**Background**
Contract sprayers treat steep, wet and small fields that a tractor cannot reach. They need an electric agricultural spraying quadcopter drone that one operator can carry between fields on a pick-up, refill, and give a fresh battery in minutes. The maker casts light metal and moulds plastics.

**Goals**
- Carry 50 L (50 kg) of spray.
- Hover fully loaded for 0.14 h (about 8 minutes) on one battery, at 12.3 kW.
- Peak thrust at least 1.5 times the loaded weight, for gusts and pull-ups.
- Deliver up to 14 L/min, with droplet size adjustable in flight.
- Follow the ground, detect obstacles and give the pilot a forward view.
- Fold by hand, without tools, to 1,200 x 1,000 x 1,000 mm.
- Refuse to start its rotors if anything that unfolds is not secured.

**Constraints**
- Volume: 2,000 aircraft a year.
- Factory cost: below 3,500 US dollars without battery.
- Take-off mass: 110 kg at most.
- Open, with rotor tips: within a 3,300 mm square.
- Ground clearance under tank and plumbing: at least 150 mm.
- Land level at full load with three times the weight on the legs.
- Outdoor use in rain, dust and crop chemicals; road transport on a vehicle. Filters and spray outlets must be cleanable in the field.
- The operators' existing battery must fit: 68.4 V, 30 Ah, 13.2 kg, body 120 x 267 x 308 mm. It hangs upright from lugs 305 mm across, and its contacts face down under a head that overhangs one side.
- Tooling limits: the moulding shop cannot make a plastic wall over about 6 mm in one shot, and has no unscrewing cores.

---

**Lifting 50 kg on a 2 kWh battery**

I budget 41.7 kg for the aircraft with its battery. Adding up the pieces gives about 47 kg, so I size everything for 97 kg at take-off. Each rotor then lifts 97 × 9.81 / 4 = 238 N in hover. I set peak thrust at 410 N a rotor.

The battery holds 68.4 V × 30 Ah = 2.05 kWh. Hovering for 0.14 h at 12.3 kW takes 1.72 kWh. Hover power falls as rotor diameter grows. A 1,200 mm rotor would need about 12.3 × 1,422 / 1,200 = 14.6 kW, which empties the battery in the same time. I choose 1,422 mm. Rotor axes stand 1,534 mm apart, so neighbouring discs clear each other by 112 mm, and the open aircraft measures 2 × (767 + 711) = 2,956 mm square.

**Tank and battery inside one frame**

A tank slung below the frame would need straps and longer legs. Instead, two side rails stand 350 mm apart and the tank drops between them. Its body is 342 mm wide over the ribs, and its 410 mm shoulder rests on the rails. Four bolts hold it.

The battery hangs behind the tank, between a bulkhead and the rear beam. The tank's middle lies 32 mm ahead of the rotors' middle to balance it: (50 × -32 + 13.2 × 217) / 63.2 puts the pair 20 mm behind the middle.

Rails and beams are 65 x 25 x 2 mm aluminium box, sawn and drilled. Die-cast A380 corners enter them on tongues, bonded with epoxy. Screws hold the joint while it cures and remain as a second load path.

**Four arms that must pass each other**

An arm is 680 mm from hinge seam to rotor axis. Folded straight down it would strike the floor, since its axis is only 548 mm up. Folded level on upright pins, the two arms on a side would collide.

So each pin leans 11.3° and the arm turns 135°. The front pod rises about 220 mm and the rear pod sinks as much, which lets the arms cross. TPU rests with straps hold them.

The arm is a bought carbon tube, 50 x 2 mm. At peak thrust it sees 410 N × 582 mm / 3,480 mm³ = 69 MPa where it leaves its socket. An aluminium tube of this size would weigh 515 g against 295 g.

**A seam that must not open in flight**

Peak thrust bends the seam with 410 × 0.68 = 279 N m, less about 24 N m for the pod's own weight. A screwed collar would leave its tightness to the operator, so I use a swing bolt and a cam lever that closes 10° past centre.

The bolt pulls with 3.3 kN, 87 mm from the hinge pin. Two milled pads about 30 mm from the pin therefore carry 3.3 × 87 / 30 = 9.6 kN. They sit 28 mm above and below the axis, so they gape at about 270 N m. The motor's reaction torque, 23 N m at peak, turns every arm toward folding and takes 23 / 0.03 = 770 N off them. They then gape at about 246 N m, against a load of 255 N m.

An M6 bolt alone stretches only some 0.05 mm under this pull, and that much bedding would slacken it. Four disc springs, squeezed 0.6 mm, keep the pull up. A sprung catch holds the lever. Magnets on the lever and a Hall switch in the corner tell the main board that the arm is locked.

**Rotors without gears**

A geared motor would be smaller, but adds a gearbox to keep clean and lubricated. A direct-drive outrunner needs about 13.6 N m at 1,810 rpm in loaded hover. It is rated at 13 N m continuous and 25 N m peak. Hovering at full load for 0.14 h gives no relief from that 5 % excess. So it needs a motor rated for at least 13.6 N m, or the maker's word that this one bears it. At 410 N, torque rises to 13.6 × 410 / 238 = 23.4 N m.

The shaft runs in two 6002 bearings. The lower one takes the lift; the upper one floats on a wave spring. Carrier and bell are die-cast, with turned seats.

**Blades thicker than the moulds allow**

The cost aim decides here. At 16,000 blades a year I mould them in fibre-filled nylon rather than lay them up in carbon cloth. They are up to 14 mm thick at the root, and the shop moulds only about 6 mm in one shot. So the first 500 mm are moulded over a core of the same nylon.

A blade pulls an estimated 5.9 kN at peak. Its 10 mm shoulder screw is held above and below, so its shear is 5,900 / (2 × 78.5) = 38 MPa. The nylon eye round it sees 5,900 / (21.5 × 14) = 20 MPa on average; notch, bending, heat and fatigue have yet to be worked out. The blades pivot to fold along the arm.

**From tank to droplets**

Pressure nozzles would tie droplet size to flow. Spinning discs set it by speed, from 6,000 to 12,000 rpm, and one hangs in the wash under each rotor.

Two magnet-coupled pumps plug up into the tank floor, so no suction hose is needed. I estimate 8 L/min each against the hoses. A flow meter and four anti-drip valves follow.

The tank is blow-moulded HDPE with 3 mm walls. Its neck is bored to 155 mm for a strainer. The cap's thread is cut after moulding, because the shop has no unscrewing cores.

**Leads and hoses across a fold**

Power leads, signal leads and hose run inside rails and arms. At each hinge they cross in a 21 mm corrugated conduit, clamped in the corner and sliding through a bell mouth in the tube. Folding draws out 106 mm. A loose coil in the tube holds 170 mm of slack.

Two copper bars in the tail divide 180 A in hover among the arms. A power board fuses the pumps and makes three 12 V supplies. The nose holds the main board, flight controller, receiver and radio.

**Legs under a hard landing**

Three times the weight puts 714 N on each leg. The 28 x 1.5 mm aluminium loop runs out to a knee and back, so that, seen from the side, the foot lies almost under the leg's top. At the knee the lever is 95 mm: 714 × 95 / 785 mm³ = 86 MPa. If the foot bears on its inner end, the lever is 129 mm and the stress 117 MPa; 6061-T6 yields at about 240 MPa. Braces tie left to right, and the front one carries both radars.

**Building and servicing it**

The frame comes first, then legs and radars. Motors and arms are built on the bench and pinned on. The tank follows with its pumps, then nose, tail, blades and battery.

In the field, suction filters come out through the neck. Two screws let a nozzle down 75 mm to bring its valve into the open.

**Check against the brief**

- 50 L: met; the tank's faces enclose about 55 L.
- Loaded hover, 0.14 h at 12.3 kW: 1.72 of 2.05 kWh by calculation; to be tested in flight.
- Thrust reserve: 4 × 410 / 952 = 1.7; met by calculation, if the battery gives the 400 A this draws, which its maker must confirm.
- Spray rate: 16 L/min estimated with coarse droplets, at 6,000 rpm. At 12,000 rpm a disc takes only about 2 L/min, so the finest droplets allow 8 L/min in all. Both are to be tested.
- Ground following, obstacle detection and forward view: two radars and a camera are fitted; to be tested.
- Folded size: met, about 0.95 m long and 0.9 m wide and high; levers, catches and straps need no tools.
- Start interlock: each arm's lock has a switch, whose function is to be tested. The folding blades have none, so for them the target is missed; in flight their own pull holds them out. Each blade needs a sensor that blocks the start until it stands out; how to read it on a rotor at rest has to be worked out.
- Take-off mass: met at about 97 kg, though over my own budget.
- Open size: met, 2,956 mm.
- Ground clearance: met, 177 mm under the pumps.
- Landing: the leg tube is met by calculation; the whole gear is to be tested.
- Weather and chemicals: seals, drains and coatings are provided; to be tested.
- Transport: rests and straps hold the folded arms, to be tested on a vehicle. Without its battery the aircraft weighs some 34 kg, too much for one operator to lift; a ramp or hoist has to be worked out.
- Battery fit: not shown. The drawn play is 0.4 to 0.5 mm a side; the batteries' tolerances, and whether they have the nose that the latch needs, must be asked of the buyer.
- Field cleaning: met for filters and nozzles.
- Tooling limits: met for the blades, the tank cap and the arm rests. Left solid, a rest's jaw would be 8 mm thick, and its foot 9 mm with the strut's end on it. So grooves 7 mm deep from both sides leave the jaw 2.5 mm skins on a 4 mm web, pin holes lighten its lips, and the strut is hollow down to a 5 mm foot. The strap's 7 mm bead is still too thick, and needs a hole along it. The rests' hold on arm and strap is to be tested.
- Cost: not costed; this must be done before release. Moulded blades, die castings, sawn box sections and bought tubes serve it.

The weak spots are my own trades. By this static sum the arm seam gapes just before peak thrust, and it needs a load test. For a reserve of 1.5 the lock must pull with (1.5 × 255 / 0.028 + 1.5 × 770) × 30 / 87 = 5,100 N; bolt, springs and castings have to be checked for that, and the lever will close harder. Blade flutter is estimated from 3,150 rpm, and needs a spin test. A drive limit of 3,000 rpm would lie only 5 % under it, so the motor controllers hold the rotors to 2,600 rpm; peak thrust takes only 1,810 × √(410 / 238) = 2,380 rpm. With the battery out, both rear arms folded and both front arms open, the aircraft tips on its nose. The skids must reach far enough forward for it to stand in any order of folding; how far, and clear of the folded pods, has to be worked out. Until then the operator must fold and open one side at a time. The rear arm always folds first and opens last, since the front arm folds over it.

The model below still lacks the stronger lock and motors, the longer skids, the blade sensors and the holes in the straps' beads. I won't release it before these are settled.

design.py (build123d, millimetres) builds the pieces and their assembly, and ends with product, the parts list, where each made piece names the folder of its shop programs. Its other words: bodies: what moves as one, the first standing still; joins: how the copies of a body hold; joints: a tree, each at 0 in the pose drawn; stops: copies that meet at the end of a range; springs: their two ends; cables: drawn only; order: each copy with the way it comes from, and how far; show: about six seconds of the product at work; carries: the load of its use; yearly: how many are made in a year; spec: the ratings, loads, sizes and flows of such a product; drives: what moves each axis; tools: tool points with their payload; balances: it walks, flies, swims or balances. Part 1 of 5:

FILE: design.py
"""Four-rotor crop sprayer with a 50 L tank and Z-folding arms. The nose points to -x."""

import math
from collections import defaultdict, namedtuple
from functools import cache

from build123d import *


# ---- Layout
ROTOR_HALF = 767          # rotor axes from the middle, along and across
ARM_Z = 548               # height of arms, rails and beams
ARM_ANGLE = 48            # an open arm, from the nose line
ARM_LENGTH = 680          # hinge seam to rotor axis
ROTOR_PARKED = 42         # blades from the nose line
DRAFT, BUSH_LEAD = 1.5, 0.4

# ---- Frame
BOX_W, BOX_H, BOX_WALL = 25, 65, 2        # section of rails and beams
RAIL_Y = 200              # outer face of a side rail
BEAM_X = 309              # outer face of a cross beam
MITRE_GAP = 0.4
TONGUE_PLAY, TONGUE_GAP = 0.4, 0.25       # room for the adhesive: across, and above and below
RAIL_TIP, BEAM_TIP = 148, 143             # ends of the corner's tongues
RAIL_SCREWS = (204, 162)  # along the rail: outer wall, inner wall
BEAM_SCREWS = (200, 160)  # along the beam: outer wall, inner wall
TONGUE_SCREW_Z = 26
RIVET_NUT_D, RIVET_NUT_HEAD = 7, 8.4      # flush M5 rivet nut
RIVET_NUT_THREAD, RIVET_NUT_RELIEF = (4, 10), 5.6                 # once set, its thread begins behind wall and bulge
BULKHEAD_X, SHEET, SHEET_RADIUS = 151, 2, 2                       # rear face of the bulkhead
BULKHEAD_H, BULKHEAD_FLANGE, BULKHEAD_SCREW = 60, 26, (135, 20)
PORT_Y, PORT_D, PORT_BORE = 100, 34, 30   # cable ports from the beams into the tubs
LEAD_GROMMET = 7          # hole for a single lead
CLIP_Z, CLIP_D, CLIP_REACH = -26.5, 5, 23 # cable clip under the front beam's port
BEAM_DRAIN = (60, 5)      # two holes in a beam's bottom wall: from its middle, diameter

# ---- Corner and arm hinge; x runs out along the arm from the seam, y toward the pin
BLOCK_HALF, BLOCK_FRONT, BLOCK_BACK = 32, -38, -150
STUB_R, STUB_BORE = 30, 26
PIN_Y, PIN_TILT, PIN_D = 45, 11.3, 12
PIN_HEAD, PIN_GROOVE, PIN_END = (18, 3), (10, 1.25), 4            # diameter and height of head and groove; length beyond the lugs
FOLD = 135
KNUCKLE_R, LUG_BRACE = 15, 50
OUTER_LUG, INNER_LUG = (25, 31), (16.4, 23.9)         # from and to, along the pin
CORNER_CRANK, SOCKET_CRANK = (6, -30, -17.5), (7, 25, 10.5)       # a lug's brace steps in toward the axis: how far, at which station, and from where
LUG_STOCK, LUG_FLOOR, LUG_RUN, LUG_CUTTER = 0.2, 34, 36, 10
BUSH_D, BUSH_LENGTH, BUSH_FLANGE = 14, 8, (20, 1)
SOCKET_R, SOCKET_LENGTH, SOCKET_SEAT, SOCKET_THROAT, THROAT_X = 29, 98, 12, 23.9, 10.3
SOCKET_SCREWS, SOCKET_PADS = (62, 84), (31, -32)
SEAM_ROUND = 2            # on the bores' edges
SEAM_RELIEF, SEAM_STOCK = 0.3, 0.3        # the cast faces stand back from the seam: only a milled pad above and one below meet
SEAM_PAD = [(5, 31.3), (25, 31.3), (25, 24.8), (15.5, 24.8), (5, 29)]     # toward the pin and along it
GUSSET, GUSSET_Z = [(0, 0), (0, 26), (5, 26), (14, 0)], (20, 31.4)        # behind the socket's pads: from the seam and toward the pin; heights
BLOCK_SCREW = (-48, 16)   # closes an inspection hole in the block's side
CONDUIT_D, CONDUIT_RUN = 21, (-21, 140)   # slit corrugated conduit NW 17, in which leads and hose cross the hinge: from and to
CONDUIT_CLAMP, CONDUIT_WALL = (-19, 11, 51.8), 2.5                # in the stub: station, length, diameter
CONDUIT_GUIDE, GUIDE_FLANGE, GUIDE_MOUTH = (6.5, 20, 23), (50.6, 2.8), 8  # in the tube's end: station, length, bore; its flange; the radius of its mouth
TUBE_D, TUBE_WALL, TUBE_END, GLUE_GAP = 50, 2, -35, 0.1

# ---- Arm lock, on the side away from the pin: a swing bolt, drawn tight by a cam lever, and a catch over that lever
LOCK_Y, LOCK_FLOOR = -42, -31.5                       # the bolt's axis; the floor of the corner's pocket
LOCK_WALL, LOCK_WALL_TOP, LOCK_POCKET = (-11, -4), -50, (10.5, 15)      # the wall that takes the pull; the pocket's sides from the middle
BOLT_D, BOLT_LENGTH, BOLT_THREAD, BOLT_EYE = 6, 65, 55, (14, 7)   # DIN 444 LB M6 x 65
BOLT_NUT, BOLT_STOP = (10, 3), -30                    # across flats and height; the rib on which the outer nut stops
DISC_SPRINGS, DISC_SPRINGS_LIFT = (14, 6.4, 6.8), 0.5 # four DIN 6796 M6 in series: diameter, bore, locked height; how far locking lifts the inner nut off the trunnion
TRUNNION_X, TRUNNION_D, TRUNNION_FLAT, EAR_R, EARS = 25.5, 14, 5, 11, (8, 15)
CAM_R, CAM_THROW, CAM_PAST, CAM_CHEEKS = 8.5, 2.5, 10, (3.7, 9.5)         # it closes 10 degrees past its dead centre
LEVER_LENGTH, LEVER_WEB, LEVER_OPEN = 92, 3, 90
LOCK_AJAR = 6             # how far the arm is held off the seam while the lever is fitted
KEEPER_T, KEEPER_SLOT, LOCK_MAGNET, SWITCH_LENGTH = 2, 6.6, (3, 2), 8
CATCH_AT, CATCH_PIN, CATCH_HALF, CATCH_EARS = (66, -37.5), 4, 3, (3, 7.3)
CATCH_TAIL, CATCH_GRIP = (27, -4), 3.5                # end of its thumb pad from its pin; how far it reaches over the lever
SPRING_AT, SPRING_SEAT, SPRING_D, SPRING_WIRE, SPRING_FREE = 15, -30, 6.5, 0.6, 15.5

# ---- Arm rest
REST_X, REST_WIDTH, REST_WALL = 60, 18, 5
REST_JAW, REST_LIP = 8, 14                # the jaw's wall, and how far it reaches past the tube's middle
REST_BASE, REST_SCREW = (42, 54, 5), 15
REST_HOLLOW = (2.5, 7)    # skins beside the jaw's grooves, and the grooves' depth from each side
STRAP_T, STRAP_BEAD, STRAP_OPEN, STRAP_GROOVE = 3, 7, 110, (1, 7, 3.5)    # groove for its hook: from, to, depth

# ---- Landing gear
LEG_D, LEG_WALL, LEG_BEND = 28, 1.5, 60
LEG_TOP_Y, TRACK_HALF, LEG_RAKE = 195, 252, 14
SKID_HALF, SKID_FLAT, ARCH_ANGLE, ARCH_SLOPE = 270, 75, 58, 45
LEG_SHOULDER, PLUG_LENGTH, PLUG_PLATE, PLUG_BOLT = 30, 86, 6, 66
PLUG_D, PLUG_STOCK, PLUG_LEAD = LEG_D - 2 * LEG_WALL - 2 * GLUE_GAP, 0.7, 0.8     # the milled spigot; its stock at the shoulder
PLUG_RIB, PLUG_RIB_ENDS = 5, ((-44, 2), (-66, -25))               # two gussets from the boss to the plate
PLUG_SCREWS = ((-86, -17), (-52, -21), (-52, 21))
FOOT_R, FOOT_BORE, FOOT_LENGTH, FOOT_X, FOOT_RIBS = 23, 27.4, 68, 235, 5
BRACE_D, BRACE_DOWN, BRACE_FLAT, BRACE_END = 20, 232, 36, 14
RADAR_BOLT_Y, CRUSH_D = 22, 8             # sleeves keep the bolts from crushing the tubes

# ---- Motor pod; origin on the rotor axis at the arm's height, x outward
MOUNT_BACK, MOUNT_HALF, MOUNT_TOP, MOUNT_DECK, MOUNT_WALL = -145, 45, 35, 4, 3
CLAMP_GAP, CAP_BOTTOM, CAP_SLOPE = 0.5, -29.5, 18
CLAMP_SCREWS = [(x, y) for x in (-124, -51) for y in (-33, 33)]
LEAD_X, LEAD_D, PEG_X, PEG_D = -92, 25, -90, 6
MOTOR_BOLTS = [(x, y) for x in (-24, 24) for y in (-24, 24)]
COVER_FRONT, COVER_TOP, COVER_FIN, COVER_WALL = -73, 65, 5, 2.5
COVER_SCREWS = [(x, y) for x in (-137, -81) for y in (-37, 37)]
POD_R, POD_BACK, POD_BACK_HALF, POD_WALL = 80, -77, 58, 2.5
POD_SEAM, POD_TOP, POD_BOTTOM, POD_SLOPE = 24, 46, -32, 25
POD_SCREWS = [(-60, -55), (-60, 55)]
POD_TIP_SCREW = (63, 0)
POD_VENT, POD_GROOVE = (-50, 64, 31, 8), (77, 1, 0.4)             # a hole in each flank: place and diameter; the line down each side: bearing, width, depth
POD_DRAINS, POD_DRAIN_D = [(-30, -50), (-30, 50), (40, -35), (40, 35)], 5
HOSE_GROMMET, CAP_DRAIN = 12, (0, -14.5)  # hole for the hose; place of a drain
TUBE_GROMMET = (32, 18.5, 6)              # diameter of its flange, height of its foot, thickness of its web
BOWL_SCREWS = [(-24, -24), (-24, 24), (32, 0)]

# ---- Motor; heights from the mount's deck
BEARING = (15, 32, 9)                     # 6002
BEARING_Z, BEARING_FLOAT = (2.2, 35), 2   # the lower one takes the lift; a wave spring lies under the upper one
STATOR_D, STATOR_BORE, STATOR_Z, STATOR_H = 127, 84, 18, 22
CARRIER_D, CARRIER_TOP, CARRIER_FLOOR = 88, 47, 4
CARRIER_DRAIN, CARRIER_THREAD = (5, 6.4, 18), 15.5      # diameter, height, and angle from a rib; depth of the blind M6 threads
STATOR_TIE = (52, 53, 7, -8)              # where the phase leads leave: radius, bearing, pitch, height under the stack
BELL_D, RING_BORE, RING_Z, BELL_TOP = 138, 134, (13, 53), 60
RING_SCREW_Z, RING_SCREWS = 48, 6
BELL_NOTCH, BELL_NOTCHES = (64, 12, 2.5), 12          # round its top edge: from this radius, width, depth
SHAFT_HEAD, SHAFT_END, SHAFT_THREAD = (22, 3), -6, 12
HUB_SCREWS = [(x, y) for x in (-17, 17) for y in (-17, 17)]

# ---- Rotor
PIVOT_R, PIVOT_BOSS, HUB_H, PLATE_T = 44, 19, 17.5, 4
ROOT_H, SLEEVE_D, WASHER_T, WAVE_GAP = 14, 16, 1, 1.2
PIVOT_BOLT, PIVOT_HEAD = (10, 25, 8, 13), (16, 3)     # shoulder and its length, thread and its length
BLADE_GATE, CORE_GATE, GATE_FLAT = 5, 3, 0.2
BLADE_SWING = (-121, 143)                 # from the clamp to its plate
# Station from the pivot; leading and trailing edge across; their heights; thickness, about 12 % of the chord so that it does not flutter
BLADE_ROWS = [(8, 16.5, -16.5, 7, 7, 12.4), (30, 20, -22, 8, 5, 12.6), (60, 26, -34, 12, -2, 12.4), (95, 33, -51, 17, -10, 12),
              (140, 38, -60, 18, -12, 11.5), (210, 38, -57, 17, -9, 11), (300, 34, -49, 15, -5, 10), (400, 28, -43, 11, -2, 8),
              (500, 22, -36, 7, -1, 5.7), (580, 15, -32, 2, -4, 3.9), (635, 6, -30, -6, -10, 2.8), (667, -8, -27, -13, -15, 1.6)]
# The root's core at the first stations: its edges as shares of the chord, and its thickness
CORE_ROWS = [(0.15, 0.85, 5), (0.1, 0.84, 5), (0.06, 0.64, 5), (0.04, 0.56, 5), (0.035, 0.54, 5), (0.035, 0.53, 4.8), (0.04, 0.5, 4.2), (0.06, 0.43, 3.2), (0.12, 0.3, 2)]
CORE_HUB, CORE_EYE, CORE_PIP = 22, (31, 5.4), (4, 0.25)       # the eye's diameter and thickness; the pips' diameter and share of the chord
CORE_PIP_ROWS, CORE_PIP_BACK = (3, 5, 6, 7), 10   # the pips stand so far inboard of these stations

# ---- Nozzle
DAMPERS = [(x, y) for x in (-13.5, 13.5) for y in (-13.5, 13.5)]
DAMPER_TOP, DAMPER_D, DAMPER_H, DAMPER_BOSS = -46, 10, 12, 3.5
STALK_D, STALK_LENGTH, STALK_HEAD, STALK_FLOOR = 20, 112, 27, 3
NOZZLE_SPIGOT, NOZZLE_FLOOR, NOZZLE_R = 36, -29, 41.5
NOZZLE_MOTOR, NOZZLE_SCREW_R, DISC_DROP, DISC_RIBS = (23, 30), 8, 56, 45
PIPE_D, PIPE_WALL, PIPE_AT, PIPE_RUNS, PIPE_BEND = 4, 0.5, 13.7, (41, 16, 14), (35, 8)    # two bends: angle and radius
PIPE_PLAY = 0.1           # room for the retaining compound in its seat
VALVE, VALVE_SOCKET, VALVE_BARB = (10, 30), 12, (6.4, 12)         # diameter and length of body and barb; depth of its push-fit socket
HOSE_CLAMP = (3, 8)       # from and to, up the barb
CUP_DRAINS, SHELL_DRAINS = (4, 20), (3, 13.8)                     # diameter, and distance from the axis

# ---- Tank; origin amid its ledge
TANK_X, TANK_WALL, TANK_ROUND, INSERT_FLANGE = -32, 3, 12, 1.5
TANK_HALF, TANK_BODY_Y, TANK_SHOULDER_Y = 179, 165, 205
TANK_TOP, TANK_KEEL, TANK_SLOPE = 148, -341, 9
TANK_RIBS, TANK_RIB = (-110, -226), (46, 160, 66, 6)              # heights; from, to, width, rise
NECK_D, NECK_TOP, NECK_PITCH, NECK_THREAD = 160, 178.5, 5, 2
NECK_BORE = 155           # cut after blowing, so that the strainer fits
TANK_SCREW_X, LEDGE_Y, LEDGE_PAD = 105, 181.5, (-180, 125, 172, 198)      # pad: from and to, along and across
TANK_NUT_THREAD = (5, 15.5)               # from the tank's outside: it begins behind wall and bulge
PUMP_X, PUMP_DROP, PUMP_FEET = 56, 39, [(82, -30), (82, 30)]
PUMP_Y, DRAIN_Y = 50, -55                 # every hole keeps off the pinch weld along the keel's middle
METER_Y, METER_Z, METER_SCREW = 68, -122, 48
LEVEL_Y, FILTER = 90, (34, 48)            # the level sensor's place on the keel; diameter and height of a suction filter

# ---- Battery bay
BATTERY = (120, 267, 308)
BATTERY_BOTTOM, BATTERY_LUG = 352, (152.5, 30)
BATTERY_NOSE = (4.5, 14, 26)              # for the latch: rise, length, height of its top above the frame
GUIDE_WEB, GUIDE_CHEEK, GUIDE_HALF, GUIDE_SCREW = 6, 30, 153, (65, 18)
GUIDE_RAMP = (6, 12)                      # width and length of the lead-in
LATCH_WEDGE = 12          # slope of its hook's face: it holds by itself, and still catches a nose that stands 0.5 too high
LATCH_T, LATCH_WIDTHS, LATCH_SCREWS = 3.6, (15, 32), [(163, -23), (163, -9)]    # widths of stem and head

# ---- Nose and tail; origin on the beam's outer top edge, x away from the tank
SHELL_WALL, TUB_FLANGE, TUB_DEPTH, GASKET_T, GASKET_GAP = 2.5, 3, 60, 4, 2.5
TUB_SCREW_Y = (-135, -50, 50, 135)
NOSE_TOP = 106.5
NOSE_PLAN = [(-92, 180), (26, 180), (141, 75)]
TAIL_PLAN = [(-24.5, 172), (24, 172), (134, 70)]
NOSE_BOWL = [(0.5, 150), (30, 150), (138, 56)]
TAIL_BOWL = [(0.5, 146), (26, 146), (131, 52)]
NOSE_SCREWS = [(-76, 160), (18, 165), (96, 101.5)]
TAIL_SCREWS = [(14, 158), (88, 98)]
ANTENNA_AT, ANTENNA_H = (-91, 16), 75     # on the front corners
CAMERA_AT, CAMERA_HALF, CAMERA_SCREW_X, CAMERA_LEAD_X = (96, -121), 50, (46, 70), 104
TRAY_FEET = [(x, y) for x in (-71, -39) for y in (-112, 112)]
TRAY_FLANGE, TRAY_DAMPER = 14, (14, 15)   # height of its flanges; diameter and height of a damper ball
DIPOLE, DIPOLE_AT = (48, 12, 1), (35, -26)            # the radio's antennas, inside the tips of both tubs: size and place
BOARD_SIZE, BOARD_CORNER, BOARD_X, BOARD_Z, BOARD_T = (64, 136), 3, 64, -49, 1.6
BOARD_SCREWS = [(x, y) for x in (-27, 27) for y in (-63, 63)]
POWER_PLUGS = {"battery": (-20, 47), "pump feed": (19, 47), "link": (-14, -47), "battery data": (17, -47),
               "right controller": (-9, 61), "right lock": (5, 61), "left controller": (-9, -61), "left lock": (5, -61)}
MAIN_PLUGS = {"link": (-24, 38), "meter": (-25, 14), "front pump": (-23, -4), "rear pump": (-23, -23), "pump feed": (-23, -43),
              "left controller": (-9, 61), "left lock": (5, 61), "right controller": (-9, -61), "right lock": (5, -61),
              "Radio": (25, 46), "Flight controller": (25, 22), "Positioning receiver": (25, -2), "camera": (25, -16), "level": (25, -29), "radars": (25, -45)}
TUB_DRAIN, VIDEO_LEAD_Y = (22, 30), 14
SOCKET_X, SOCKET_HALF, SOCKET_TOP = (-17, 13), 38, 53             # battery socket
BUSBAR, BUSBAR_X, BUSBAR_Z = (220, 15, 5), (40, 70), 15           # length, width, thickness
LUG_Y, TERMINAL_Y, FEED_Y, BUSBAR_POST_Y = (91, 102), 12, 40, 76

# ---- Sizes that follow
def sin(degrees): return math.sin(math.radians(degrees))
def cos(degrees): return math.cos(math.radians(degrees))
def tan(degrees): return math.tan(math.radians(degrees))

X, Y, Z = Vector(1, 0, 0), Vector(0, 1, 0), Vector(0, 0, 1)
HINGE_X, HINGE_Y = ROTOR_HALF - ARM_LENGTH * cos(ARM_ANGLE), ROTOR_HALF - ARM_LENGTH * sin(ARM_ANGLE)
HINGE = Pos(HINGE_X, HINGE_Y, 0) * Rot(0, 0, ARM_ANGLE)           # the rear right hinge, from the frame's middle
PIN = Plane((0, PIN_Y, 0), x_dir=(cos(PIN_TILT), 0, -sin(PIN_TILT)), z_dir=(sin(PIN_TILT), 0, cos(PIN_TILT)))
SEAM = Plane((0, 0, 0), x_dir=Y, z_dir=PIN.x_dir)
ACROSS = Plane((0, 0, 0), x_dir=X, z_dir=Y)                       # sketches on it lie in x and -z
FRAME_TOP = ARM_Z + BOX_H / 2
TANK_Z = FRAME_TOP + INSERT_FLANGE
CAM_CENTRE = (CAM_THROW * cos(CAM_PAST), CAM_THROW * sin(CAM_PAST))
LEVER_PIN = (LOCK_WALL[0] - KEEPER_T - CAM_R - CAM_CENTRE[0], LOCK_Y)
MAGNET_Z = sum(CAM_CHEEKS) / 2


def swing_to_pad(gap, along, across):
    """How far a point of a part on the socket turns about its pin before it meets a pad at this distance from the pin."""
    return math.degrees(math.asin(gap / math.hypot(along, across)) - math.atan2(across, along))


NUT_SEAT = TRUNNION_FLAT + DISC_SPRINGS[2]            # from the trunnion's axis to the outer nut
BOLT_SWING = swing_to_pad(BOLT_STOP - LOCK_Y, NUT_SEAT + BOLT_NUT[1], BOLT_NUT[0] / 2)
CATCH_SWING = swing_to_pad(SOCKET_PADS[1] - CATCH_AT[1], *CATCH_TAIL)
SPRING_LENGTH = SPRING_SEAT - CATCH_AT[1] - CATCH_TAIL[1]
SLEEVE_LENGTH = ROOT_H + 2 * WASHER_T + WAVE_GAP
LOOP_DROP = ARM_Z - BOX_H / 2 - FOOT_R
LOOP_SPLAY = math.degrees(math.atan2(TRACK_HALF - LEG_TOP_Y, LOOP_DROP))
LOOP_H = LOOP_DROP / cos(LOOP_SPLAY)
LEG_LENGTH = (LOOP_H - LEG_BEND * (1 + sin(LEG_RAKE))) / cos(LEG_RAKE)
LEG_TOP_X = SKID_HALF + LEG_BEND * cos(LEG_RAKE) - LEG_LENGTH * sin(LEG_RAKE)
ARCH_TOP = 2 * (SKID_HALF - SKID_FLAT - 2 * LEG_BEND * sin(ARCH_ANGLE) - ARCH_SLOPE * cos(ARCH_ANGLE))
LOOP = Pos(0, LEG_TOP_Y, -BOX_H / 2) * Rot(LOOP_SPLAY, 0, 0)      # the right loop, from the frame's middle
COVER_Z = TUB_FLANGE + GASKET_GAP


# ---------------------------------------------------------------- Sketches and features

def outline(points, radius=0, plane=Plane.XY):
    """A polygon, with its corners rounded."""
    points = [tuple(p)[:2] for p in points]
    if sum(a[0] * b[1] - b[0] * a[1] for a, b in zip(points, points[1:] + points[:1])) < 0:
        points.reverse()
    with BuildSketch(plane) as sketch:
        Polygon(*points, align=None)
        if radius:
            fillet(sketch.vertices(), radius)
    return sketch.sketch


def oblong(x0, x1, y0, y1, radius=0, plane=Plane.XY):
    return outline([(x0, y0), (x1, y0), (x1, y1), (x0, y1)], radius, plane)


def circles(d, centres=((0, 0),), plane=Plane.XY):
    with BuildSketch(plane) as sketch:
        with Locations(*centres):
            Circle(d / 2)
    return sketch.sketch


def inside(sketch, wall):
    """The same outline, a wall further in."""
    face = Face(sketch.face().outer_wire().offset_2d(-wall))
    return face if face.normal_at().Z > 0 else -face


def level(z):
    return Plane.XY.offset(z)


def both_sides(half):
    """Points on the +y side, and their mirror images on the way back."""
    return [*half, *[(x, -y) for x, y in reversed(half)]]


def drafted(sketch, height, draft=DRAFT):
    """The sketch drawn out to a height (negative: backward), its sides leaning in by the draft."""
    solids = []
    for face in sketch.faces():
        way = face.normal_at() * math.copysign(1, height)
        solid = Solid.extrude(face, way * abs(height))
        sides = [side for side in solid.faces() if abs(side.normal_at().dot(way)) < 0.5]
        solids.append(solid.draft(sides, Plane(face.center(), z_dir=way), draft) if draft else solid)
    return solids


def pad(sketch, height, draft=DRAFT, both=False, mode=Mode.ADD):
    add(drafted(sketch, height, draft) + (drafted(sketch, -height, draft) if both else []), mode=mode)


def pocket(sketch, depth, draft=DRAFT):
    pad(sketch, depth, draft, mode=Mode.SUBTRACT)


def cones(d, centres, z0, z1, draft=DRAFT, plane=Plane.XY):
    """Bosses or core pins, d across at z0 and narrowing toward z1."""
    way, length = plane.z_dir * math.copysign(1, z1 - z0), abs(z1 - z0)
    spots = [Plane(plane.from_local_coords((x, y, z0)), z_dir=way) for x, y in centres]
    return [Solid.make_cone(d / 2, d / 2 - length * tan(draft), length, spot) if draft else Solid.make_cylinder(d / 2, length, spot) for spot in spots]


def bosses(d, centres, z0, z1, draft=DRAFT, plane=Plane.XY, mode=Mode.ADD):
    add(cones(d, centres, z0, z1, draft, plane), mode=mode)


def cored(d, centres, z0, z1, draft=DRAFT, plane=Plane.XY):
    bosses(d, centres, z0, z1, draft, plane, Mode.SUBTRACT)


def turned(profile, axis=Axis.Z, mode=Mode.ADD):
    """Revolves a profile of (radius, length along the axis)."""
    plane = Plane(axis.position, z_dir=axis.direction)
    revolve(outline(profile, plane=Plane(axis.position, x_dir=plane.x_dir, z_dir=-plane.y_dir)), axis, mode=mode)


def ring(d, bore, z0, z1, lead=0, mode=Mode.ADD):
    """A tube or disc about z, with a lead-in on its outer edges."""
    outer = [(d / 2 - lead, z0), (d / 2, z0 + lead), (d / 2, z1 - lead), (d / 2 - lead, z1)] if lead else [(d / 2, z0), (d / 2, z1)]
    turned([(bore / 2, z0), *outer, (bore / 2, z1)], mode=mode)


def round_about(r, count, first=0):
    return [(r * cos(first + 360 * k / count), r * sin(first + 360 * k / count)) for k in range(count)]


Bore = namedtuple("Bore", "at along d depth tap tap_depth ream countersink pitch", defaults=(0, 0, 0, 0, 0))
PITCH = {2.5: 0.45, 3: 0.5, 4: 0.7, 5: 0.8, 6: 1, 8: 1.25}
CLEAR = {2.5: 2.9, 3: 3.4, 4: 4.5, 5: 5.5, 6: 6.6, 8: 9}


def tapped(at, along, size, depth, pitch=0):
    """A thread, drilled three pitches deeper than it is tapped."""
    step = pitch or PITCH[size]
    return Bore(Vector(at), Vector(along), round(size - step + 0.01, 1), depth + 3 * step + 0.3 * size, size, depth, pitch=pitch)


def clear(at, along, size, depth):
    return Bore(Vector(at), Vector(along), CLEAR[size], depth + 0.4 * CLEAR[size])


def drill(bores):
    """Cuts holes with the point of a 118 degree drill; a hole's depth is that of the tip."""
    tools = []
    for b in bores:
        full = b.depth - 0.3 * b.d
        r = max(b.tap, b.ream, b.d) / 2
        mouth = [(b.countersink / 2, -0.5), (b.countersink / 2, 0), (r, b.countersink / 2 - r)] if b.countersink else [(r, -0.5)]
        wide = [(r, b.tap_depth or full - 0.5)] + [(b.d / 2, b.tap_depth or full - 0.5)] if r > b.d / 2 else []
        profile = [(0, -0.5), *mouth, *wide, (b.d / 2, full), (0, b.depth)]
        face = Face(Wire.make_polygon([(u, 0, v) for u, v in profile]))
        tools.append(Solid.revolve(face, 360, Axis.Z).moved(Location(Plane(b.at, z_dir=b.along))))
    add(tools, mode=Mode.SUBTRACT)


def facets(points, view):
    """The sides of a convex outline in the "side" (x, z), "front" (y, z) or "plan" (x, y) view, as planes that face out."""
    lift = {"side": lambda u, v: Vector(u, 0, v), "front": lambda u, v: Vector(0, u, v), "plan": lambda u, v: Vector(u, v, 0)}[view]
    middle = sum((lift(*p) for p in points), Vector()) / len(points)
    planes = []
    for a, b in zip(points, points[1:] + points[:1]):
        normal = lift(b[1] - a[1], a[0] - b[0])
        planes.append(Plane(lift(*a), z_dir=normal if normal.dot(lift(*a) - middle) > 0 else -normal))
    return planes


def hull(planes, radius, inset=0):
    """The convex body behind all planes, its edges rounded; with an inset, the room inside a wall of that thickness."""
    with BuildPart() as body:
        Box(1500, 1500, 1500)
        for plane in planes:
            split(bisect_by=plane.offset(-radius), keep=Keep.BOTTOM)
        offset(amount=radius - inset, kind=Kind.ARC)
    return body.part


def leaning(plan, z, lean):
    """Planes through the sides of a plan at height z, which lean in going up."""
    return [Plane(p.origin + Z * z, z_dir=p.z_dir * cos(lean) + Z * sin(lean)) for p in facets(plan, "plan")]


def at_hinge(x, y, z=0):
    """A point of the frame's rear right quarter, in the corner's own coordinates."""
    return (HINGE.inverse() * Pos(x, y, z)).position


# ---------------------------------------------------------------- Corners and arm hinges

RAIL_SEAT, BEAM_SEAT = RAIL_Y - BOX_WALL, BEAM_X - BOX_WALL       # outer faces of the tongues
TONGUE_W = BOX_W - 2 * BOX_WALL - TONGUE_PLAY
TONGUE_WEB, TONGUE_SLOT = 4, 21.9
# The corner's face toward the bay, from the rail tongue's tip to the beam tongue's
CORNER_BACK = [at_hinge(*p) for p in [(RAIL_TIP, RAIL_SEAT - 3), (RAIL_TIP, RAIL_SEAT - TONGUE_W + 1), (RAIL_TIP + 1, RAIL_SEAT - TONGUE_W), (BEAM_SEAT - TONGUE_W - 18, RAIL_SEAT - TONGUE_W),
                                      (BEAM_SEAT - TONGUE_W - 9, RAIL_SEAT - TONGUE_W + 8), (BEAM_SEAT - TONGUE_W, RAIL_SEAT - TONGUE_W + 8), (BEAM_SEAT - TONGUE_W, BEAM_TIP + 1), (BEAM_SEAT - TONGUE_W + 1, BEAM_TIP), (BEAM_SEAT - 3, BEAM_TIP)]]
TONGUE_ENDS = [CORNER_BACK[0] + X * 3 / sin(ARM_ANGLE), CORNER_BACK[-1] + X * 3 / cos(ARM_ANGLE)]


def lug_bars(lug, crank):
    """The drafted slabs that a pair of hinge lugs is cast as, from the parting outward."""
    plane = Plane((0, 0, 0), x_dir=PIN.x_dir, z_dir=Y)
    middle, half = sum(lug) / 2, (lug[1] - lug[0]) / 2 + LUG_STOCK + (PIN_Y + KNUCKLE_R) * tan(0.6)
    step, end, start = crank
    line = [(-3 * start, middle), (start, middle), (end, middle - step), (2 * end, middle - step)]
    slab = [(x, z - half) for x, z in line] + [(x, z + half) for x, z in reversed(line)]
    return [drafted(outline([(x, side * z) for x, z in slab], plane=plane), PIN_Y + KNUCKLE_R + 2, 0.6)[0] for side in (-1, 1)]


def hinge_lugs(bars, side):
    """Two lugs round the pin, braced toward the corner (side -1) or the arm (side 1). Behind the pin they slope down to the block's height."""
    with BuildPart() as lugs:
        with BuildSketch(PIN):
            Circle(KNUCKLE_R)
            edge = (side * KNUCKLE_R * cos(LUG_BRACE), KNUCKLE_R * sin(LUG_BRACE))
            add(outline([(side * SEAM_RELIEF, 0), edge, (edge[0] + side * (edge[1] + PIN_Y) * tan(LUG_BRACE), -PIN_Y), (side * SEAM_RELIEF, -PIN_Y)]))
        extrude(amount=40, both=True)
        add(bars, mode=Mode.INTERSECT)
        pad(outline(both_sides([(-60, BOX_H / 2 - 1), (BLOCK_FRONT - 2, BOX_H / 2 - 1), (-8, 33.5), (60, 33.5)]), plane=ACROSS), PIN_Y + KNUCKLE_R + 2, 0.6, mode=Mode.INTERSECT)
    return lugs.part


def lug_cuts(faces):
    """The cutter's way beside each milled face of a lug: (place along the pin, side that is cut away, where its axis stops)."""
    for at, side, stop in faces:
        with BuildSketch(Plane((0, LUG_FLOOR, 0), x_dir=PIN.x_dir, z_dir=Y)) as lane:
            with Locations(((stop + LUG_RUN) / 2, -at - side * LUG_CUTTER / 2)):
                SlotCenterToCenter(LUG_RUN - stop, LUG_CUTTER)
        extrude(lane.sketch, 30, mode=Mode.SUBTRACT)


CORNER_FACES = [(s * n, s * side, stop) for s in (-1, 1) for n, side, stop in zip(OUTER_LUG, (-1, 1), (CORNER_CRANK[2] + LUG_CUTTER / 2 + 1, -LUG_RUN))]
SOCKET_FACES = [(s * INNER_LUG[1], s, -LUG_RUN) for s in (-1, 1)]


def seam_face(side):
    """Rounds the edge where the bore leaves the cast face of the corner (side -1) or the socket (side 1), and raises the two pads on it."""
    face = max(faces().filter_by(SEAM).filter_by(lambda f: abs(SEAM.to_local_coords(f.center()).Z - side * SEAM_RELIEF) < 0.01), key=lambda f: f.area)
    fillet(face.inner_wires()[0].edges(), SEAM_ROUND)
    for up in (-1, 1):
        pad(outline([(y, up * z) for y, z in SEAM_PAD], 1, SEAM.offset(side * SEAM_RELIEF)), -side * (SEAM_RELIEF + SEAM_STOCK), 30)


def mill_pads(side):
    for up in (-1, 1):
        extrude(outline([(y, up * z) for y, z in SEAM_PAD], plane=SEAM), -side * 2 * SEAM_STOCK, mode=Mode.SUBTRACT)


@cache
def corner_core():
    """The way for leads and hose: through the block and stub, and sideways into both tongues."""
    with BuildPart() as core:
        pad(oblong(-90, 90, -TONGUE_SLOT - 0.6, TONGUE_SLOT + 0.6, plane=Plane.YZ.offset(-190)), 150, 0.6)
        web = [at_hinge(RAIL_TIP - 10, RAIL_SEAT - TONGUE_WEB), at_hinge(250, RAIL_SEAT - TONGUE_WEB), at_hinge(285, 225), at_hinge(BEAM_SEAT - TONGUE_WEB, 207),
               at_hinge(BEAM_SEAT - TONGUE_WEB, BEAM_TIP - 10), Vector(-190, -85)]
        extrude(outline([*web, Vector(-190, web[0].Y)]), 40, both=True, mode=Mode.INTERSECT)
        pad(oblong(-27.6, 27.6, -27.6, 27.6, 2, Plane.YZ.offset(-190)), 190 + BLOCK_FRONT - 4, 0.6)
        bosses(2 * STUB_BORE, [(0, 0)], BLOCK_FRONT - 6, 10, 0.6, Plane.YZ)
    return core.part


POCKET_DRAFT = 1
KEEPER_SEAT = Plane((LOCK_WALL[0], LOCK_Y + CAM_CENTRE[1], 0), x_dir=Z, z_dir=(-cos(POCKET_DRAFT), -sin(POCKET_DRAFT), 0))


def lock_pocket():
    """Two walls tie a slotted wall to the stub; the lever's cams lie between them, and the bolt on the slot's floor."""
    (back, front), (inner, outer), high = LOCK_WALL, LOCK_POCKET, LOCK_FLOOR - LOCK_WALL_TOP
    with BuildPart() as walls:
        pad(oblong(BLOCK_FRONT - 3, front, -outer - 0.5, outer + 0.5, 2, ACROSS.offset(-22)), LOCK_WALL_TOP + 22, POCKET_DRAFT)
        extrude(outline([(BLOCK_FRONT - 4, LOCK_FLOOR), (BLOCK_FRONT, LOCK_FLOOR - 1), (back - 4, LOCK_WALL_TOP), (BLOCK_FRONT - 4, LOCK_WALL_TOP)]), 20, both=True, mode=Mode.SUBTRACT)
        lean = (KEEPER_SEAT.origin.Y - LOCK_WALL_TOP) * tan(POCKET_DRAFT)
        pocket(oblong(BLOCK_FRONT - 6, back + lean, -inner - 0.3, inner + 0.3, 0.8, ACROSS.offset(LOCK_WALL_TOP)), high, POCKET_DRAFT)
        pocket(oblong(back - 2, front + 2, -KEEPER_SLOT / 2 - 0.5, KEEPER_SLOT / 2 + 0.5, plane=ACROSS.offset(LOCK_WALL_TOP)), LOCK_Y + BOLT_D / 2 - LOCK_WALL_TOP, 2)
    return walls.part


@cache
def corner_casting():
    with BuildPart() as casting:
        # Round stub
        bosses(2 * STUB_R, [(0, 0)], BLOCK_FRONT - 2, 10, 0, Plane.YZ)
        split(bisect_by=SEAM.offset(-SEAM_RELIEF), keep=Keep.BOTTOM)
        # Block, with stock on its top and bottom
        pad(oblong(BLOCK_BACK, BLOCK_FRONT, -BOX_H / 2 - 0.9, BOX_H / 2 + 0.9, plane=ACROSS), BLOCK_HALF, 1, both=True)
        # Tongues for the rail and the beam
        for side in (1, -1):
            with BuildPart(mode=Mode.ADD):
                half = BOX_H / 2 - BOX_WALL - TONGUE_GAP
                pad(oblong(-190, -30, -half, half, plane=ACROSS.offset(side * (BLOCK_HALF - 1))), side * 52, 0.6)
                tips = [TONGUE_ENDS[0], at_hinge(230, RAIL_SEAT), at_hinge(BEAM_SEAT, 225), TONGUE_ENDS[1]]
                extrude(outline([Vector(-190, tips[0].Y), *tips, Vector(-190, tips[-1].Y)]), 40, both=True, mode=Mode.INTERSECT)
        extrude(outline([Vector(-200, CORNER_BACK[0].Y + 20), CORNER_BACK[0] + Y * 20, *CORNER_BACK, CORNER_BACK[-1] - Y * 20, Vector(-200, CORNER_BACK[-1].Y - 20)]), 40, both=True, mode=Mode.SUBTRACT)
        add(lock_pocket())
        add(hinge_lugs(Compound(lug_bars(OUTER_LUG, CORNER_CRANK)), -1))
        add(corner_core(), mode=Mode.SUBTRACT)
        seam_face(-1)
    return casting.part


def corner_bores():
    rail, beam = at_hinge(0, 1) - at_hinge(0, 0), at_hinge(1, 0) - at_hinge(0, 0)
    bores = []
    for z in (-TONGUE_SCREW_Z, TONGUE_SCREW_Z):
        bores += [tapped(at_hinge(RAIL_SCREWS[0], RAIL_SEAT, z), -rail, 5, 9.3), tapped(at_hinge(RAIL_SCREWS[1], RAIL_SEAT - TONGUE_W, z), rail, 5, 9.3),
                  tapped(at_hinge(BEAM_SEAT, BEAM_SCREWS[0], z), -beam, 5, 9.3), tapped(at_hinge(BEAM_SEAT - TONGUE_W, BEAM_SCREWS[1], z), beam, 5, 9.3)]
    bores += [tapped((x, y, side * BOX_H / 2), -side * Z, 5, 12) for x, y in PLUG_SCREWS for side in (-1, 1)]
    bores += [tapped((*ANTENNA_AT, BOX_H / 2), -Z, 8, 10, 1), tapped((LEVER_PIN[0], LOCK_FLOOR, MAGNET_Z), Y, 6, SWITCH_LENGTH + 2)]
    bores.append(tapped((BLOCK_SCREW[0], BLOCK_HALF, BLOCK_SCREW[1]), -Y, 5, 8))
    return bores + [Bore(PIN.from_local_coords((0, 0, OUTER_LUG[1])), -PIN.z_dir, PIN_D - 0.2, 2 * OUTER_LUG[1] + 6, ream=PIN_D)]


@cache
def make_corner_a():
    with BuildPart() as corner:
        add(corner_casting())
        for side in (-1, 1):
            extrude(oblong(BLOCK_BACK - 5, BLOCK_FRONT + 1, -40, 40, plane=level(side * BOX_H / 2)), side * 3, mode=Mode.SUBTRACT)
        lug_cuts(CORNER_FACES)
        mill_pads(-1)
        drill(corner_bores())
    return corner.part


def other_hand(part, plane=Plane.XY):
    with BuildPart() as mirrored:
        add(part)
        mirror(about=plane, mode=Mode.REPLACE)
    return mirrored.part


@cache
def make_corner_b():
    return other_hand(make_corner_a())


@cache
def socket_core():
    """The tube's seat as cast, and the throat behind it, which widens to the stub's bore."""
    with BuildPart() as core:
        bosses(TUBE_D - 0.4, [(0, 0)], SOCKET_LENGTH + 1, SOCKET_SEAT + 0.3, 0.5, Plane.YZ)
        turned([(0, -10), (STUB_BORE, -10), (STUB_BORE - 0.3, THROAT_X - 1), (SOCKET_THROAT, THROAT_X), (SOCKET_THROAT + 0.05, SOCKET_SEAT + 1), (0, SOCKET_SEAT + 1)], Axis.X)
    return core.part


def lock_ears(at, r, ears, foot):
    """A pair of ears round a pin, braced down to the socket between two stations."""
    x, y = at
    with BuildPart() as pair:
        with BuildSketch():
            add(outline([(foot[0], -23), (x - r * cos(12), y - r * sin(12)), (x + r * cos(5), y - r * sin(5)), (foot[1], -23)]))
            add(circles(2 * r, [at]))
        extrude(amount=20, both=True)
        add(Compound([drafted(oblong(-10, 100, s * ears[0], s * ears[1], plane=ACROSS.offset(-23)), y - r + 22, 1)[0] for s in (-1, 1)]), mode=Mode.INTERSECT)
    return pair.part


def seam_gussets():
    """They widen the socket's lugs behind its pads, to face the corner's lugs."""
    with BuildPart() as pair:
        extrude(outline([(SEAM_RELIEF + x, y - PIN_Y) for x, y in GUSSET], plane=PIN), 40, both=True)
        add(Compound([drafted(oblong(-20, 40, s * GUSSET_Z[0], s * GUSSET_Z[1], plane=ACROSS), 30, 0.8)[0] for s in (-1, 1)]), mode=Mode.INTERSECT)
    return pair.part


@cache
def socket_casting():
    with BuildPart() as casting:
        turned([(0, -10), (STUB_R, -10), (STUB_R, 16), (SOCKET_R, 18), (SOCKET_R, SOCKET_LENGTH - 7), (STUB_R, SOCKET_LENGTH - 4), (STUB_R, SOCKET_LENGTH), (0, SOCKET_LENGTH)], Axis.X)
        split(bisect_by=SEAM.offset(SEAM_RELIEF), keep=Keep.TOP)
        add(hinge_lugs(Compound(lug_bars(INNER_LUG, SOCKET_CRANK)), 1))
        add(seam_gussets())
        # A pad for the tube's screws; the far one seats the spring and stops the catch, and a rib stops the bolt
        pad(oblong(SOCKET_SCREWS[0] - 7, SOCKET_SCREWS[1] + 7, -6.5, 6.5, 6, ACROSS.offset(24)), SOCKET_PADS[0] - 24)
        pad(oblong(CATCH_AT[0] - 13, SOCKET_LENGTH - 2, -6, 6, 2, ACROSS.offset(-24)), SOCKET_PADS[1] + 24)
        pad(oblong(TRUNNION_X + 8, TRUNNION_X + 16, -3.5, 3.5, 1, ACROSS.offset(-26)), BOLT_STOP + 26)
        cored(SPRING_D + 1, [(CATCH_AT[0] + SPRING_AT, 0)], SOCKET_PADS[1] - 1, SPRING_SEAT, 3, ACROSS)
        # Ears for the trunnion, on which the closed lever lies, and for the catch
        add(lock_ears((TRUNNION_X, LOCK_Y), EAR_R, EARS, (TRUNNION_X - EAR_R - 4, TRUNNION_X + EAR_R + 2)))
        add(lock_ears(CATCH_AT, CATCH_PIN + 0.5, CATCH_EARS, (CATCH_AT[0] - 8, CATCH_AT[0] + 6)))
        add(socket_core(), mode=Mode.SUBTRACT)
        seam_face(1)
    return casting.part


def socket_bores():
    bores = [tapped((x, SOCKET_PADS[0], 0), -Y, 5, 9) for x in SOCKET_SCREWS]
    bores.append(Bore(Vector(TRUNNION_X, LOCK_Y, EARS[1]), -Z, TRUNNION_D - 0.5, 2 * EARS[1] + 6, ream=TRUNNION_D))
    bores.append(Bore(Vector(*CATCH_AT, CATCH_EARS[1]), -Z, CATCH_PIN - 0.2, 2 * CATCH_EARS[1] + 3, ream=CATCH_PIN - 0.03))
    return bores + [Bore(PIN.from_local_coords((0, 0, INNER_LUG[1])), -PIN.z_dir, BUSH_D - 0.5, 2 * INNER_LUG[1] + 6, ream=BUSH_D)]


@cache
def make_arm_socket_a():
    with BuildPart() as socket:
        add(socket_casting())
        r = (TUBE_D + GLUE_GAP) / 2
        turned([(0, SOCKET_SEAT), (r, SOCKET_SEAT), (r, SOCKET_LENGTH - 1), (r + 1, SOCKET_LENGTH), (r + 1, SOCKET_LENGTH + 1), (0, SOCKET_LENGTH + 1)], Axis.X, Mode.SUBTRACT)
        lug_cuts(SOCKET_FACES)
        mill_pads(1)
        drill(socket_bores())
    return socket.part


@cache
def make_arm_socket_b():
    return other_hand(make_arm_socket_a())


MAGNET_FLOOR = CAM_R - LOCK_MAGNET[1] - 0.4


@cache
def lever_casting():
    """About its pin: two cams astride the bolt's eye, a heel that stops it when open, and a handle along +x."""
    heel, back = LOCK_Y - LOCK_FLOOR, -EAR_R - LEVER_WEB
    with BuildPart() as lever:
        with BuildSketch():
            add(circles(2 * CAM_R, [CAM_CENTRE]))
            add(outline([(-4, 5), (heel, -3), (heel, -8), (-8.5, back + 2), (-5, back), (LEVER_LENGTH - 2, back), (LEVER_LENGTH, back + 1), (LEVER_LENGTH, -EAR_R), (34, -EAR_R), (8.5, -8.8), (8.5, 0)]))
        extrude(amount=CAM_CHEEKS[1], both=True)
        extrude(oblong(heel - 1, 40, -EAR_R + 0.5, CAM_R + 2), CAM_CHEEKS[0], both=True, mode=Mode.SUBTRACT)
        cored(LOCK_MAGNET[0] + 0.3, [(0, -MAGNET_Z), (0, MAGNET_Z)], CAM_R + 2, MAGNET_FLOOR, 0, ACROSS)
    return lever.part


LEVER_BORE = BOLT_D - 0.015               # honed after hardening, to grip the dowel


def lever_bores():
    return [Bore(Vector(0, 0, CAM_CHEEKS[1]), -Z, BOLT_D - 0.2, 2 * CAM_CHEEKS[1] + 4)]


@cache
def make_lock_lever():
    with BuildPart() as lever:
        add(lever_casting())
        cored(LEVER_BORE, [(0, 0)], -CAM_CHEEKS[1], CAM_CHEEKS[1], 0)
    return lever.part


TRUNNION_LENGTH, TRUNNION_FLAT_HALF, TRUNNION_PLAY = 2 * EARS[1] - 1, 7.5, 0.06


def trunnion_bores():
    return [Bore(Vector(TRUNNION_FLAT, 0, TRUNNION_LENGTH / 2), -X, BOLT_D + 0.1, TRUNNION_D + 2)]


@cache
def make_lock_trunnion():
    """Turns in the socket's ears. The bolt slides in it, and pulls on its outer flat through the disc springs; with the lever open, the inner nut seats on the other flat."""
    with BuildPart() as trunnion:
        ring(TRUNNION_D - TRUNNION_PLAY, 0, 0, TRUNNION_LENGTH, BUSH_LEAD)
        for side in (-1, 1):
            extrude(oblong(side * TRUNNION_FLAT, side * TRUNNION_D, -TRUNNION_D, TRUNNION_D, plane=level(TRUNNION_LENGTH / 2)), TRUNNION_FLAT_HALF, both=True, mode=Mode.SUBTRACT)
        drill(trunnion_bores())
    return trunnion.part


def keeper_outline():
    """Corners with their radii; y runs from the cams' line of contact toward the pocket's floor."""
    half, slot, top, floor = LOCK_POCKET[0] - 0.7, KEEPER_SLOT / 2, LOCK_WALL_TOP - KEEPER_SEAT.origin.Y, LOCK_FLOOR - KEEPER_SEAT.origin.Y - 1
    side = [(half, floor, 1), (half, top, 1), (slot + 0.5, top, 1), (slot, BOLT_D / 2 + 0.5, 1)]
    return [*side, *[(-x, y, r) for x, y, r in reversed(side)]]


@cache
def make_lock_keeper():
    """A hardened fork on the pocket's wall, on which the cams bear."""
    with BuildPart() as keeper:
        extrude(outline(keeper_outline(), 1), KEEPER_T)
    return keeper.part


@cache
def make_lock_catch():
    """About its pin. Its hook lies over the lever's tip, straight above the pin, so that the lever cannot push it away; its toe stops it on the socket."""
    tip, top = LEVER_PIN[0] + LEVER_LENGTH - CATCH_AT[0], LOCK_Y - EAR_R - LEVER_WEB - 0.3 - CATCH_AT[1]
    (end, under), toe, back = CATCH_TAIL, SOCKET_PADS[1] - CATCH_AT[1], tip + 5
    with BuildPart() as catch:
        with BuildSketch(mode=Mode.PRIVATE) as shape:
            add(outline([(-10, toe), (-10, toe - 3), (-3, -3), (tip + 0.4, -6), (tip + 0.4, top), (tip - CATCH_GRIP, top), (tip - CATCH_GRIP, top - 1.2), (back - 2.5, top - 8), (back, top - 8),
                         (back, under - 6), (back + 2, under - 4), (end, under - 4), (end, under), (7, under), (3.5, 2), (-2, 3.5), (-7.5, toe)]))
            add(circles(2 * CATCH_PIN, [(0, 0)]))
        pad(shape.sketch, CATCH_HALF, 1, both=True)
        bosses(SPRING_D - 2 * SPRING_WIRE - 0.6, [(SPRING_AT, 0)], under - 1, under + 2, 5, ACROSS)
        cored(CATCH_PIN + 0.2, [(0, 0)], -CATCH_HALF, CATCH_HALF, 0)
    return catch.part


def rounded_section(corners):
    """Revolves a half section about z; a corner is (radius, height, rounding)."""
    with BuildSketch(Plane.XZ, mode=Mode.PRIVATE) as section:
        add(outline(corners))
        for r, z, rounding in corners:
            if rounding:
                fillet(section.vertices().sort_by_distance((r, z))[0], rounding)
    revolve(section.sketch, Axis.Z)


@cache
def make_conduit_clamp():
    """Wedged in the stub, whose bore narrows toward the seam. A rib in its hub lies in one of the conduit's grooves"""
    (_, long, d), r, t = CONDUIT_CLAMP, CONDUIT_D / 2, CONDUIT_WALL
    with BuildPart() as clamp:
        rounded_section([(r - 0.8, 0, 0), (r + t, 0, 0), (r + t + 0.2, long - t, 1.2), (d / 2 - t - 0.2, long - t, 1), (d / 2 - t, 0, 0), (d / 2 - 0.6, 0, 0), (d / 2, 1, 0),
                         (d / 2 - 0.15, long, 1), (r + 0.1, long, 3.5), (r, 1.6, 0), (r - 0.8, 1.2, 0)])
    return clamp.part

@cache
def make_conduit_guide():
    """Bonded into the arm tube, whose cut end it covers. The conduit slides through its bell mouth as the arm folds"""
    (_, long, bore), (flange, thick), t = CONDUIT_GUIDE, GUIDE_FLANGE, CONDUIT_WALL
    r, spigot, hub = bore / 2, TUBE_D / 2 - TUBE_WALL - 0.05, GUIDE_MOUTH + 6
    with BuildPart() as guide:
        rounded_section([(r + 0.2, 0, GUIDE_MOUTH), (flange / 2, 0, 0), (flange / 2 - 0.05, thick, 0), (spigot, thick, 0), (spigot - 0.16, long, 0.6), (spigot - t + 0.2, long, 0),
                         (spigot - t, t, 0.8), (r + t + 0.2, t, GUIDE_MOUTH - t), (r + t - 0.1, hub, 0), (r, hub, 1)])
    return guide.part


@cache
def make_lock_spring():
    with BuildPart() as spring:
        ring(SPRING_D, SPRING_D - 2 * SPRING_WIRE, 0, SPRING_LENGTH)
    return spring.part


# ---------------------------------------------------------------- Frame

def box_section(length, mitre):
    """Aluminium box along x, its outer wall toward +y; length is that of its middle line."""
    with BuildPart() as bar:
        with BuildSketch(Plane.YZ):
            RectangleRounded(BOX_W, BOX_H, BOX_WALL)
            Rectangle(BOX_W - 2 * BOX_WALL, BOX_H - 2 * BOX_WALL, mode=Mode.SUBTRACT)
        extrude(amount=length, both=True)
        for end in (-1, 1):
            split(bisect_by=Plane((end * length / 2, 0, 0), z_dir=(end * cos(mitre), -sin(mitre), 0)), keep=Keep.BOTTOM)
    return bar.part


RAIL_MID, BEAM_MID = RAIL_Y - BOX_W / 2, BEAM_X - BOX_W / 2
RAIL_LENGTH = 2 * (HINGE_X + (RAIL_MID - HINGE_Y) / tan(ARM_ANGLE) - BLOCK_HALF / sin(ARM_ANGLE) - MITRE_GAP)
BEAM_LENGTH = 2 * (HINGE_Y + (BEAM_MID - HINGE_X) * tan(ARM_ANGLE) - BLOCK_HALF / cos(ARM_ANGLE) - MITRE_GAP)


def wall_seat(x, z, side):
    """A place on the outer (1) or inner (-1) wall of a rail or beam; z points out of it."""
    return Location(Plane((x, side * BOX_W / 2, z), x_dir=X, z_dir=side * Y))


def tongue_seats(screws):
    return [wall_seat(end * x, z, side) for x, side in zip(screws, (1, -1)) for end in (-1, 1) for z in (-TONGUE_SCREW_Z, TONGUE_SCREW_Z)]


def through_wall(seats, d, countersink=0):
    return [Bore(seat.position, -Plane(seat).z_dir, d, BOX_WALL + 1 + 0.3 * d, countersink=countersink) for seat in seats]


REST_NUTS = [wall_seat(x + dx, 0, 1) for x in (-REST_X, REST_X) for dx in (-REST_SCREW, REST_SCREW)]
BULKHEAD_NUTS = [wall_seat(x, z, -1) for x in (-BULKHEAD_SCREW[0], BULKHEAD_SCREW[0]) for z in (-BULKHEAD_SCREW[1], BULKHEAD_SCREW[1])]
GUIDE_NUTS = [wall_seat(x, z, -1) for x in (-GUIDE_SCREW[0], GUIDE_SCREW[0]) for z in (-GUIDE_SCREW[1], GUIDE_SCREW[1])]
TUB_NUTS = [Pos(y, 0, BOX_H / 2) for y in TUB_SCREW_Y]


LEDGE_HOLES = [Pos(x, LEDGE_Y - RAIL_MID, BOX_H / 2) for x in (-TANK_SCREW_X, TANK_SCREW_X)]


def under_wall(x, y):
    return Pos(x, y, -BOX_H / 2) * Rot(180, 0, 0)


def rail_bores():
    return (through_wall(tongue_seats(RAIL_SCREWS) + LEDGE_HOLES, CLEAR[5]) + through_wall(REST_NUTS + BULKHEAD_NUTS, RIVET_NUT_D, RIVET_NUT_HEAD)
            + through_wall([under_wall(seat.position.X, seat.position.Y) for seat in LEDGE_HOLES], CRUSH_D + 0.2))


def beam_bores():
    return (through_wall(tongue_seats(BEAM_SCREWS), CLEAR[5]) + through_wall(GUIDE_NUTS + TUB_NUTS, RIVET_NUT_D, RIVET_NUT_HEAD)
            + through_wall([wall_seat(y, 0, 1) for y in (-PORT_Y, 0, PORT_Y)] + [wall_seat(0, 0, -1)], PORT_D) + through_wall([wall_seat(0, CLIP_Z, -1)], CLIP_D)
            + through_wall([under_wall(s * BEAM_DRAIN[0], 0) for s in (-1, 1)], BEAM_DRAIN[1]))


RAIL_SLEEVE = (CRUSH_D, 1, BOX_H - BOX_WALL)          # diameter, wall, length


@cache
def make_rail_sleeve():
    """Leads a tank screw up through the rail, past the leads and the hose"""
    d, wall, length = RAIL_SLEEVE
    with BuildPart() as sleeve:
        ring(d, d - 2 * wall, 0, length)
    return sleeve.part


@cache
def make_side_rail():
    with BuildPart() as rail:
        add(box_section(RAIL_LENGTH, 90 - ARM_ANGLE))
        drill(rail_bores())
    return rail.part


@cache
def make_cross_beam():
    with BuildPart() as beam:
        add(box_section(BEAM_LENGTH, ARM_ANGLE))
        drill(beam_bores())
    return beam.part


def channel(half, flange, height):
    """Bent sheet: its web's outside on x = 0, two flanges toward -x, half the width over their outsides."""
    with BuildPart() as bent:
        with BuildSketch():
            add(oblong(-flange - 20, 0, -half, half, SHEET_RADIUS + SHEET))
            add(oblong(-flange - 20, -SHEET, SHEET - half, half - SHEET, SHEET_RADIUS), mode=Mode.SUBTRACT)
            add(oblong(-flange - 30, -flange, -half - 1, half + 1), mode=Mode.SUBTRACT)
        extrude(amount=height / 2, both=True)
    return bent.part


BULKHEAD_HALF, CLINCH_HOLE, BULKHEAD_CLINCH = RAIL_Y - BOX_W, 6.4, (144, 18)


@cache
def make_bulkhead():
    """The third cross member, between tank and battery."""
    with BuildPart() as bulkhead:
        add(channel(BULKHEAD_HALF, BULKHEAD_FLANGE, BULKHEAD_H))
        extrude(circles(CLEAR[5], [(BULKHEAD_SCREW[0] - BULKHEAD_X, s * BULKHEAD_SCREW[1]) for s in (-1, 1)], Plane.XZ), RAIL_Y, both=True, mode=Mode.SUBTRACT)
        extrude(circles(CLINCH_HOLE, GUIDE_CHEEK_SCREWS + LATCH_SCREWS, Plane.YZ), -SHEET, mode=Mode.SUBTRACT)
    return bulkhead.part


GUIDE_CHEEK_SCREWS = [(s * BULKHEAD_CLINCH[0], t * BULKHEAD_CLINCH[1]) for s in (-1, 1) for t in (-1, 1)]
GUIDE_WEB_SCREWS = [(s * GUIDE_SCREW[0], t * GUIDE_SCREW[1]) for s in (-1, 1) for t in (-1, 1)]


@cache
def make_battery_guide():
    """Lies on z = 0 with y upward in the bay. Its cheeks carry the battery's lugs; ramps on cheeks and web lead the battery in."""
    inner, half, (wide, long) = BATTERY[1] / 2 + 0.4, BOX_H / 2, GUIDE_RAMP
    with BuildPart() as guide:
        pad(oblong(-inner - wide - 1, inner + wide + 1, -half, half), GUIDE_WEB, 1)
        extrude(outline([(half - long, GUIDE_WEB), (half + 1, GUIDE_WEB), (half + 1, 1.7)], plane=Plane.YZ), GUIDE_HALF, both=True, mode=Mode.SUBTRACT)
        for x0, x1 in ((-inner + 3, -46), (-43, -1.5), (1.5, 43), (46, inner - 3)):
            pocket(oblong(x0, x1, -half + 3, half - long + 3, 3, level(GUIDE_WEB + 1)), -GUIDE_WEB + 2, 2)
        for side in (-1, 1):
            cheek = [(inner, -half), (GUIDE_HALF, -half), (GUIDE_HALF, half), (inner + wide, half), (inner, half - long)]
            pad(outline([(side * x, y) for x, y in cheek], 2), GUIDE_CHEEK, 0.6)
            x0, x1 = inner + 2.8, GUIDE_HALF - 2.8
            for well in ([(x0, 3 - half), (x1, 3 - half), (x1, -1.3), (x0, -1.3)], [(x0, 1.3), (x1, 1.3), (x1, half - 3), (x0 + wide - 1, half - 3), (x0, half - long - 1)]):
                pocket(outline([(side * x, y) for x, y in well], 2, level(GUIDE_CHEEK + 1)), 2 - GUIDE_CHEEK, 0.6)
        cored(5.7, GUIDE_CHEEK_SCREWS + GUIDE_WEB_SCREWS, 4, -1, 1)
    return guide.part


LATCH_X, LATCH_HOOK = GUIDE_HALF + 0.6, BOX_H / 2 + BATTERY_NOSE[2]


@cache
def make_battery_latch():
    """In the front guide's axes. A springy stem carries a wedge-faced head, which snaps over the battery's nose as far as it can, and is thumbed outward to let go"""
    (stem, head), x, t = LATCH_WIDTHS, LATCH_X, LATCH_T
    (foot, low), (_, high) = LATCH_SCREWS
    knee, top = LATCH_HOOK + 14, LATCH_HOOK + 30
    with BuildPart() as latch:
        pad(outline([(x, low - 7), (x + t, low - 7), (x + t, knee - 1), (x + t + 7, top - 1), (x + 7.3, top), (x, knee)], 1), head, 0.6)
        hook = LATCH_HOOK + BATTERY_NOSE[0] * tan(LATCH_WEDGE)
        beside_stem = outline([(-50, stem - 1), (hook - 2, stem), (hook, stem + 2), (hook + 0.2, head + 1), (-50, head + 1)], plane=Plane.YZ.offset(BATTERY_LUG[0]))
        extrude(beside_stem, t + 3, dir=(cos(LATCH_WEDGE), -sin(LATCH_WEDGE), 0), mode=Mode.SUBTRACT)
        pad(oblong(x + 1, foot + 6.5, low - 6.5, high + 7, 2), 3)
        cored(5.3, LATCH_SCREWS, 4, -1, 1)
    return latch.part


def folded_arm(point):
    """Where a point of the open front left arm, given at its hinge, lies when that arm is folded."""
    return (Rot(0, 0, 180) * HINGE * Pos(PIN.from_local_coords(PIN.to_local_coords(Vector(point)).rotate(Axis.Z, FOLD)))).position


FOLDED_ROOT, FOLDED_WAY = folded_arm((0, 0, 0)), folded_arm((1, 0, 0)) - folded_arm((0, 0, 0))
FOLDED_AT_REST = FOLDED_ROOT + FOLDED_WAY * ((REST_X - FOLDED_ROOT.X) / FOLDED_WAY.X)
REST_SEAT = (-FOLDED_AT_REST.Y - RAIL_Y, FOLDED_AT_REST.Z)        # the folded tube's axis: out from the rail, and up
REST_SLANT = TUBE_D / 2 / FOLDED_WAY.X - TUBE_D / 2 + REST_WIDTH / 2 * FOLDED_WAY.Z / FOLDED_WAY.X + 0.3
REST_BACK = REST_WIDTH / 2 * abs(FOLDED_WAY.Y) / FOLDED_WAY.X + 0.05


JAW_HALF = TUBE_D / 2 + REST_SLANT + REST_JAW
STRAP_ROOT = (REST_LIP - 7, JAW_HALF - 1.5)           # from the tube's axis: the bead in the jaw's far lip
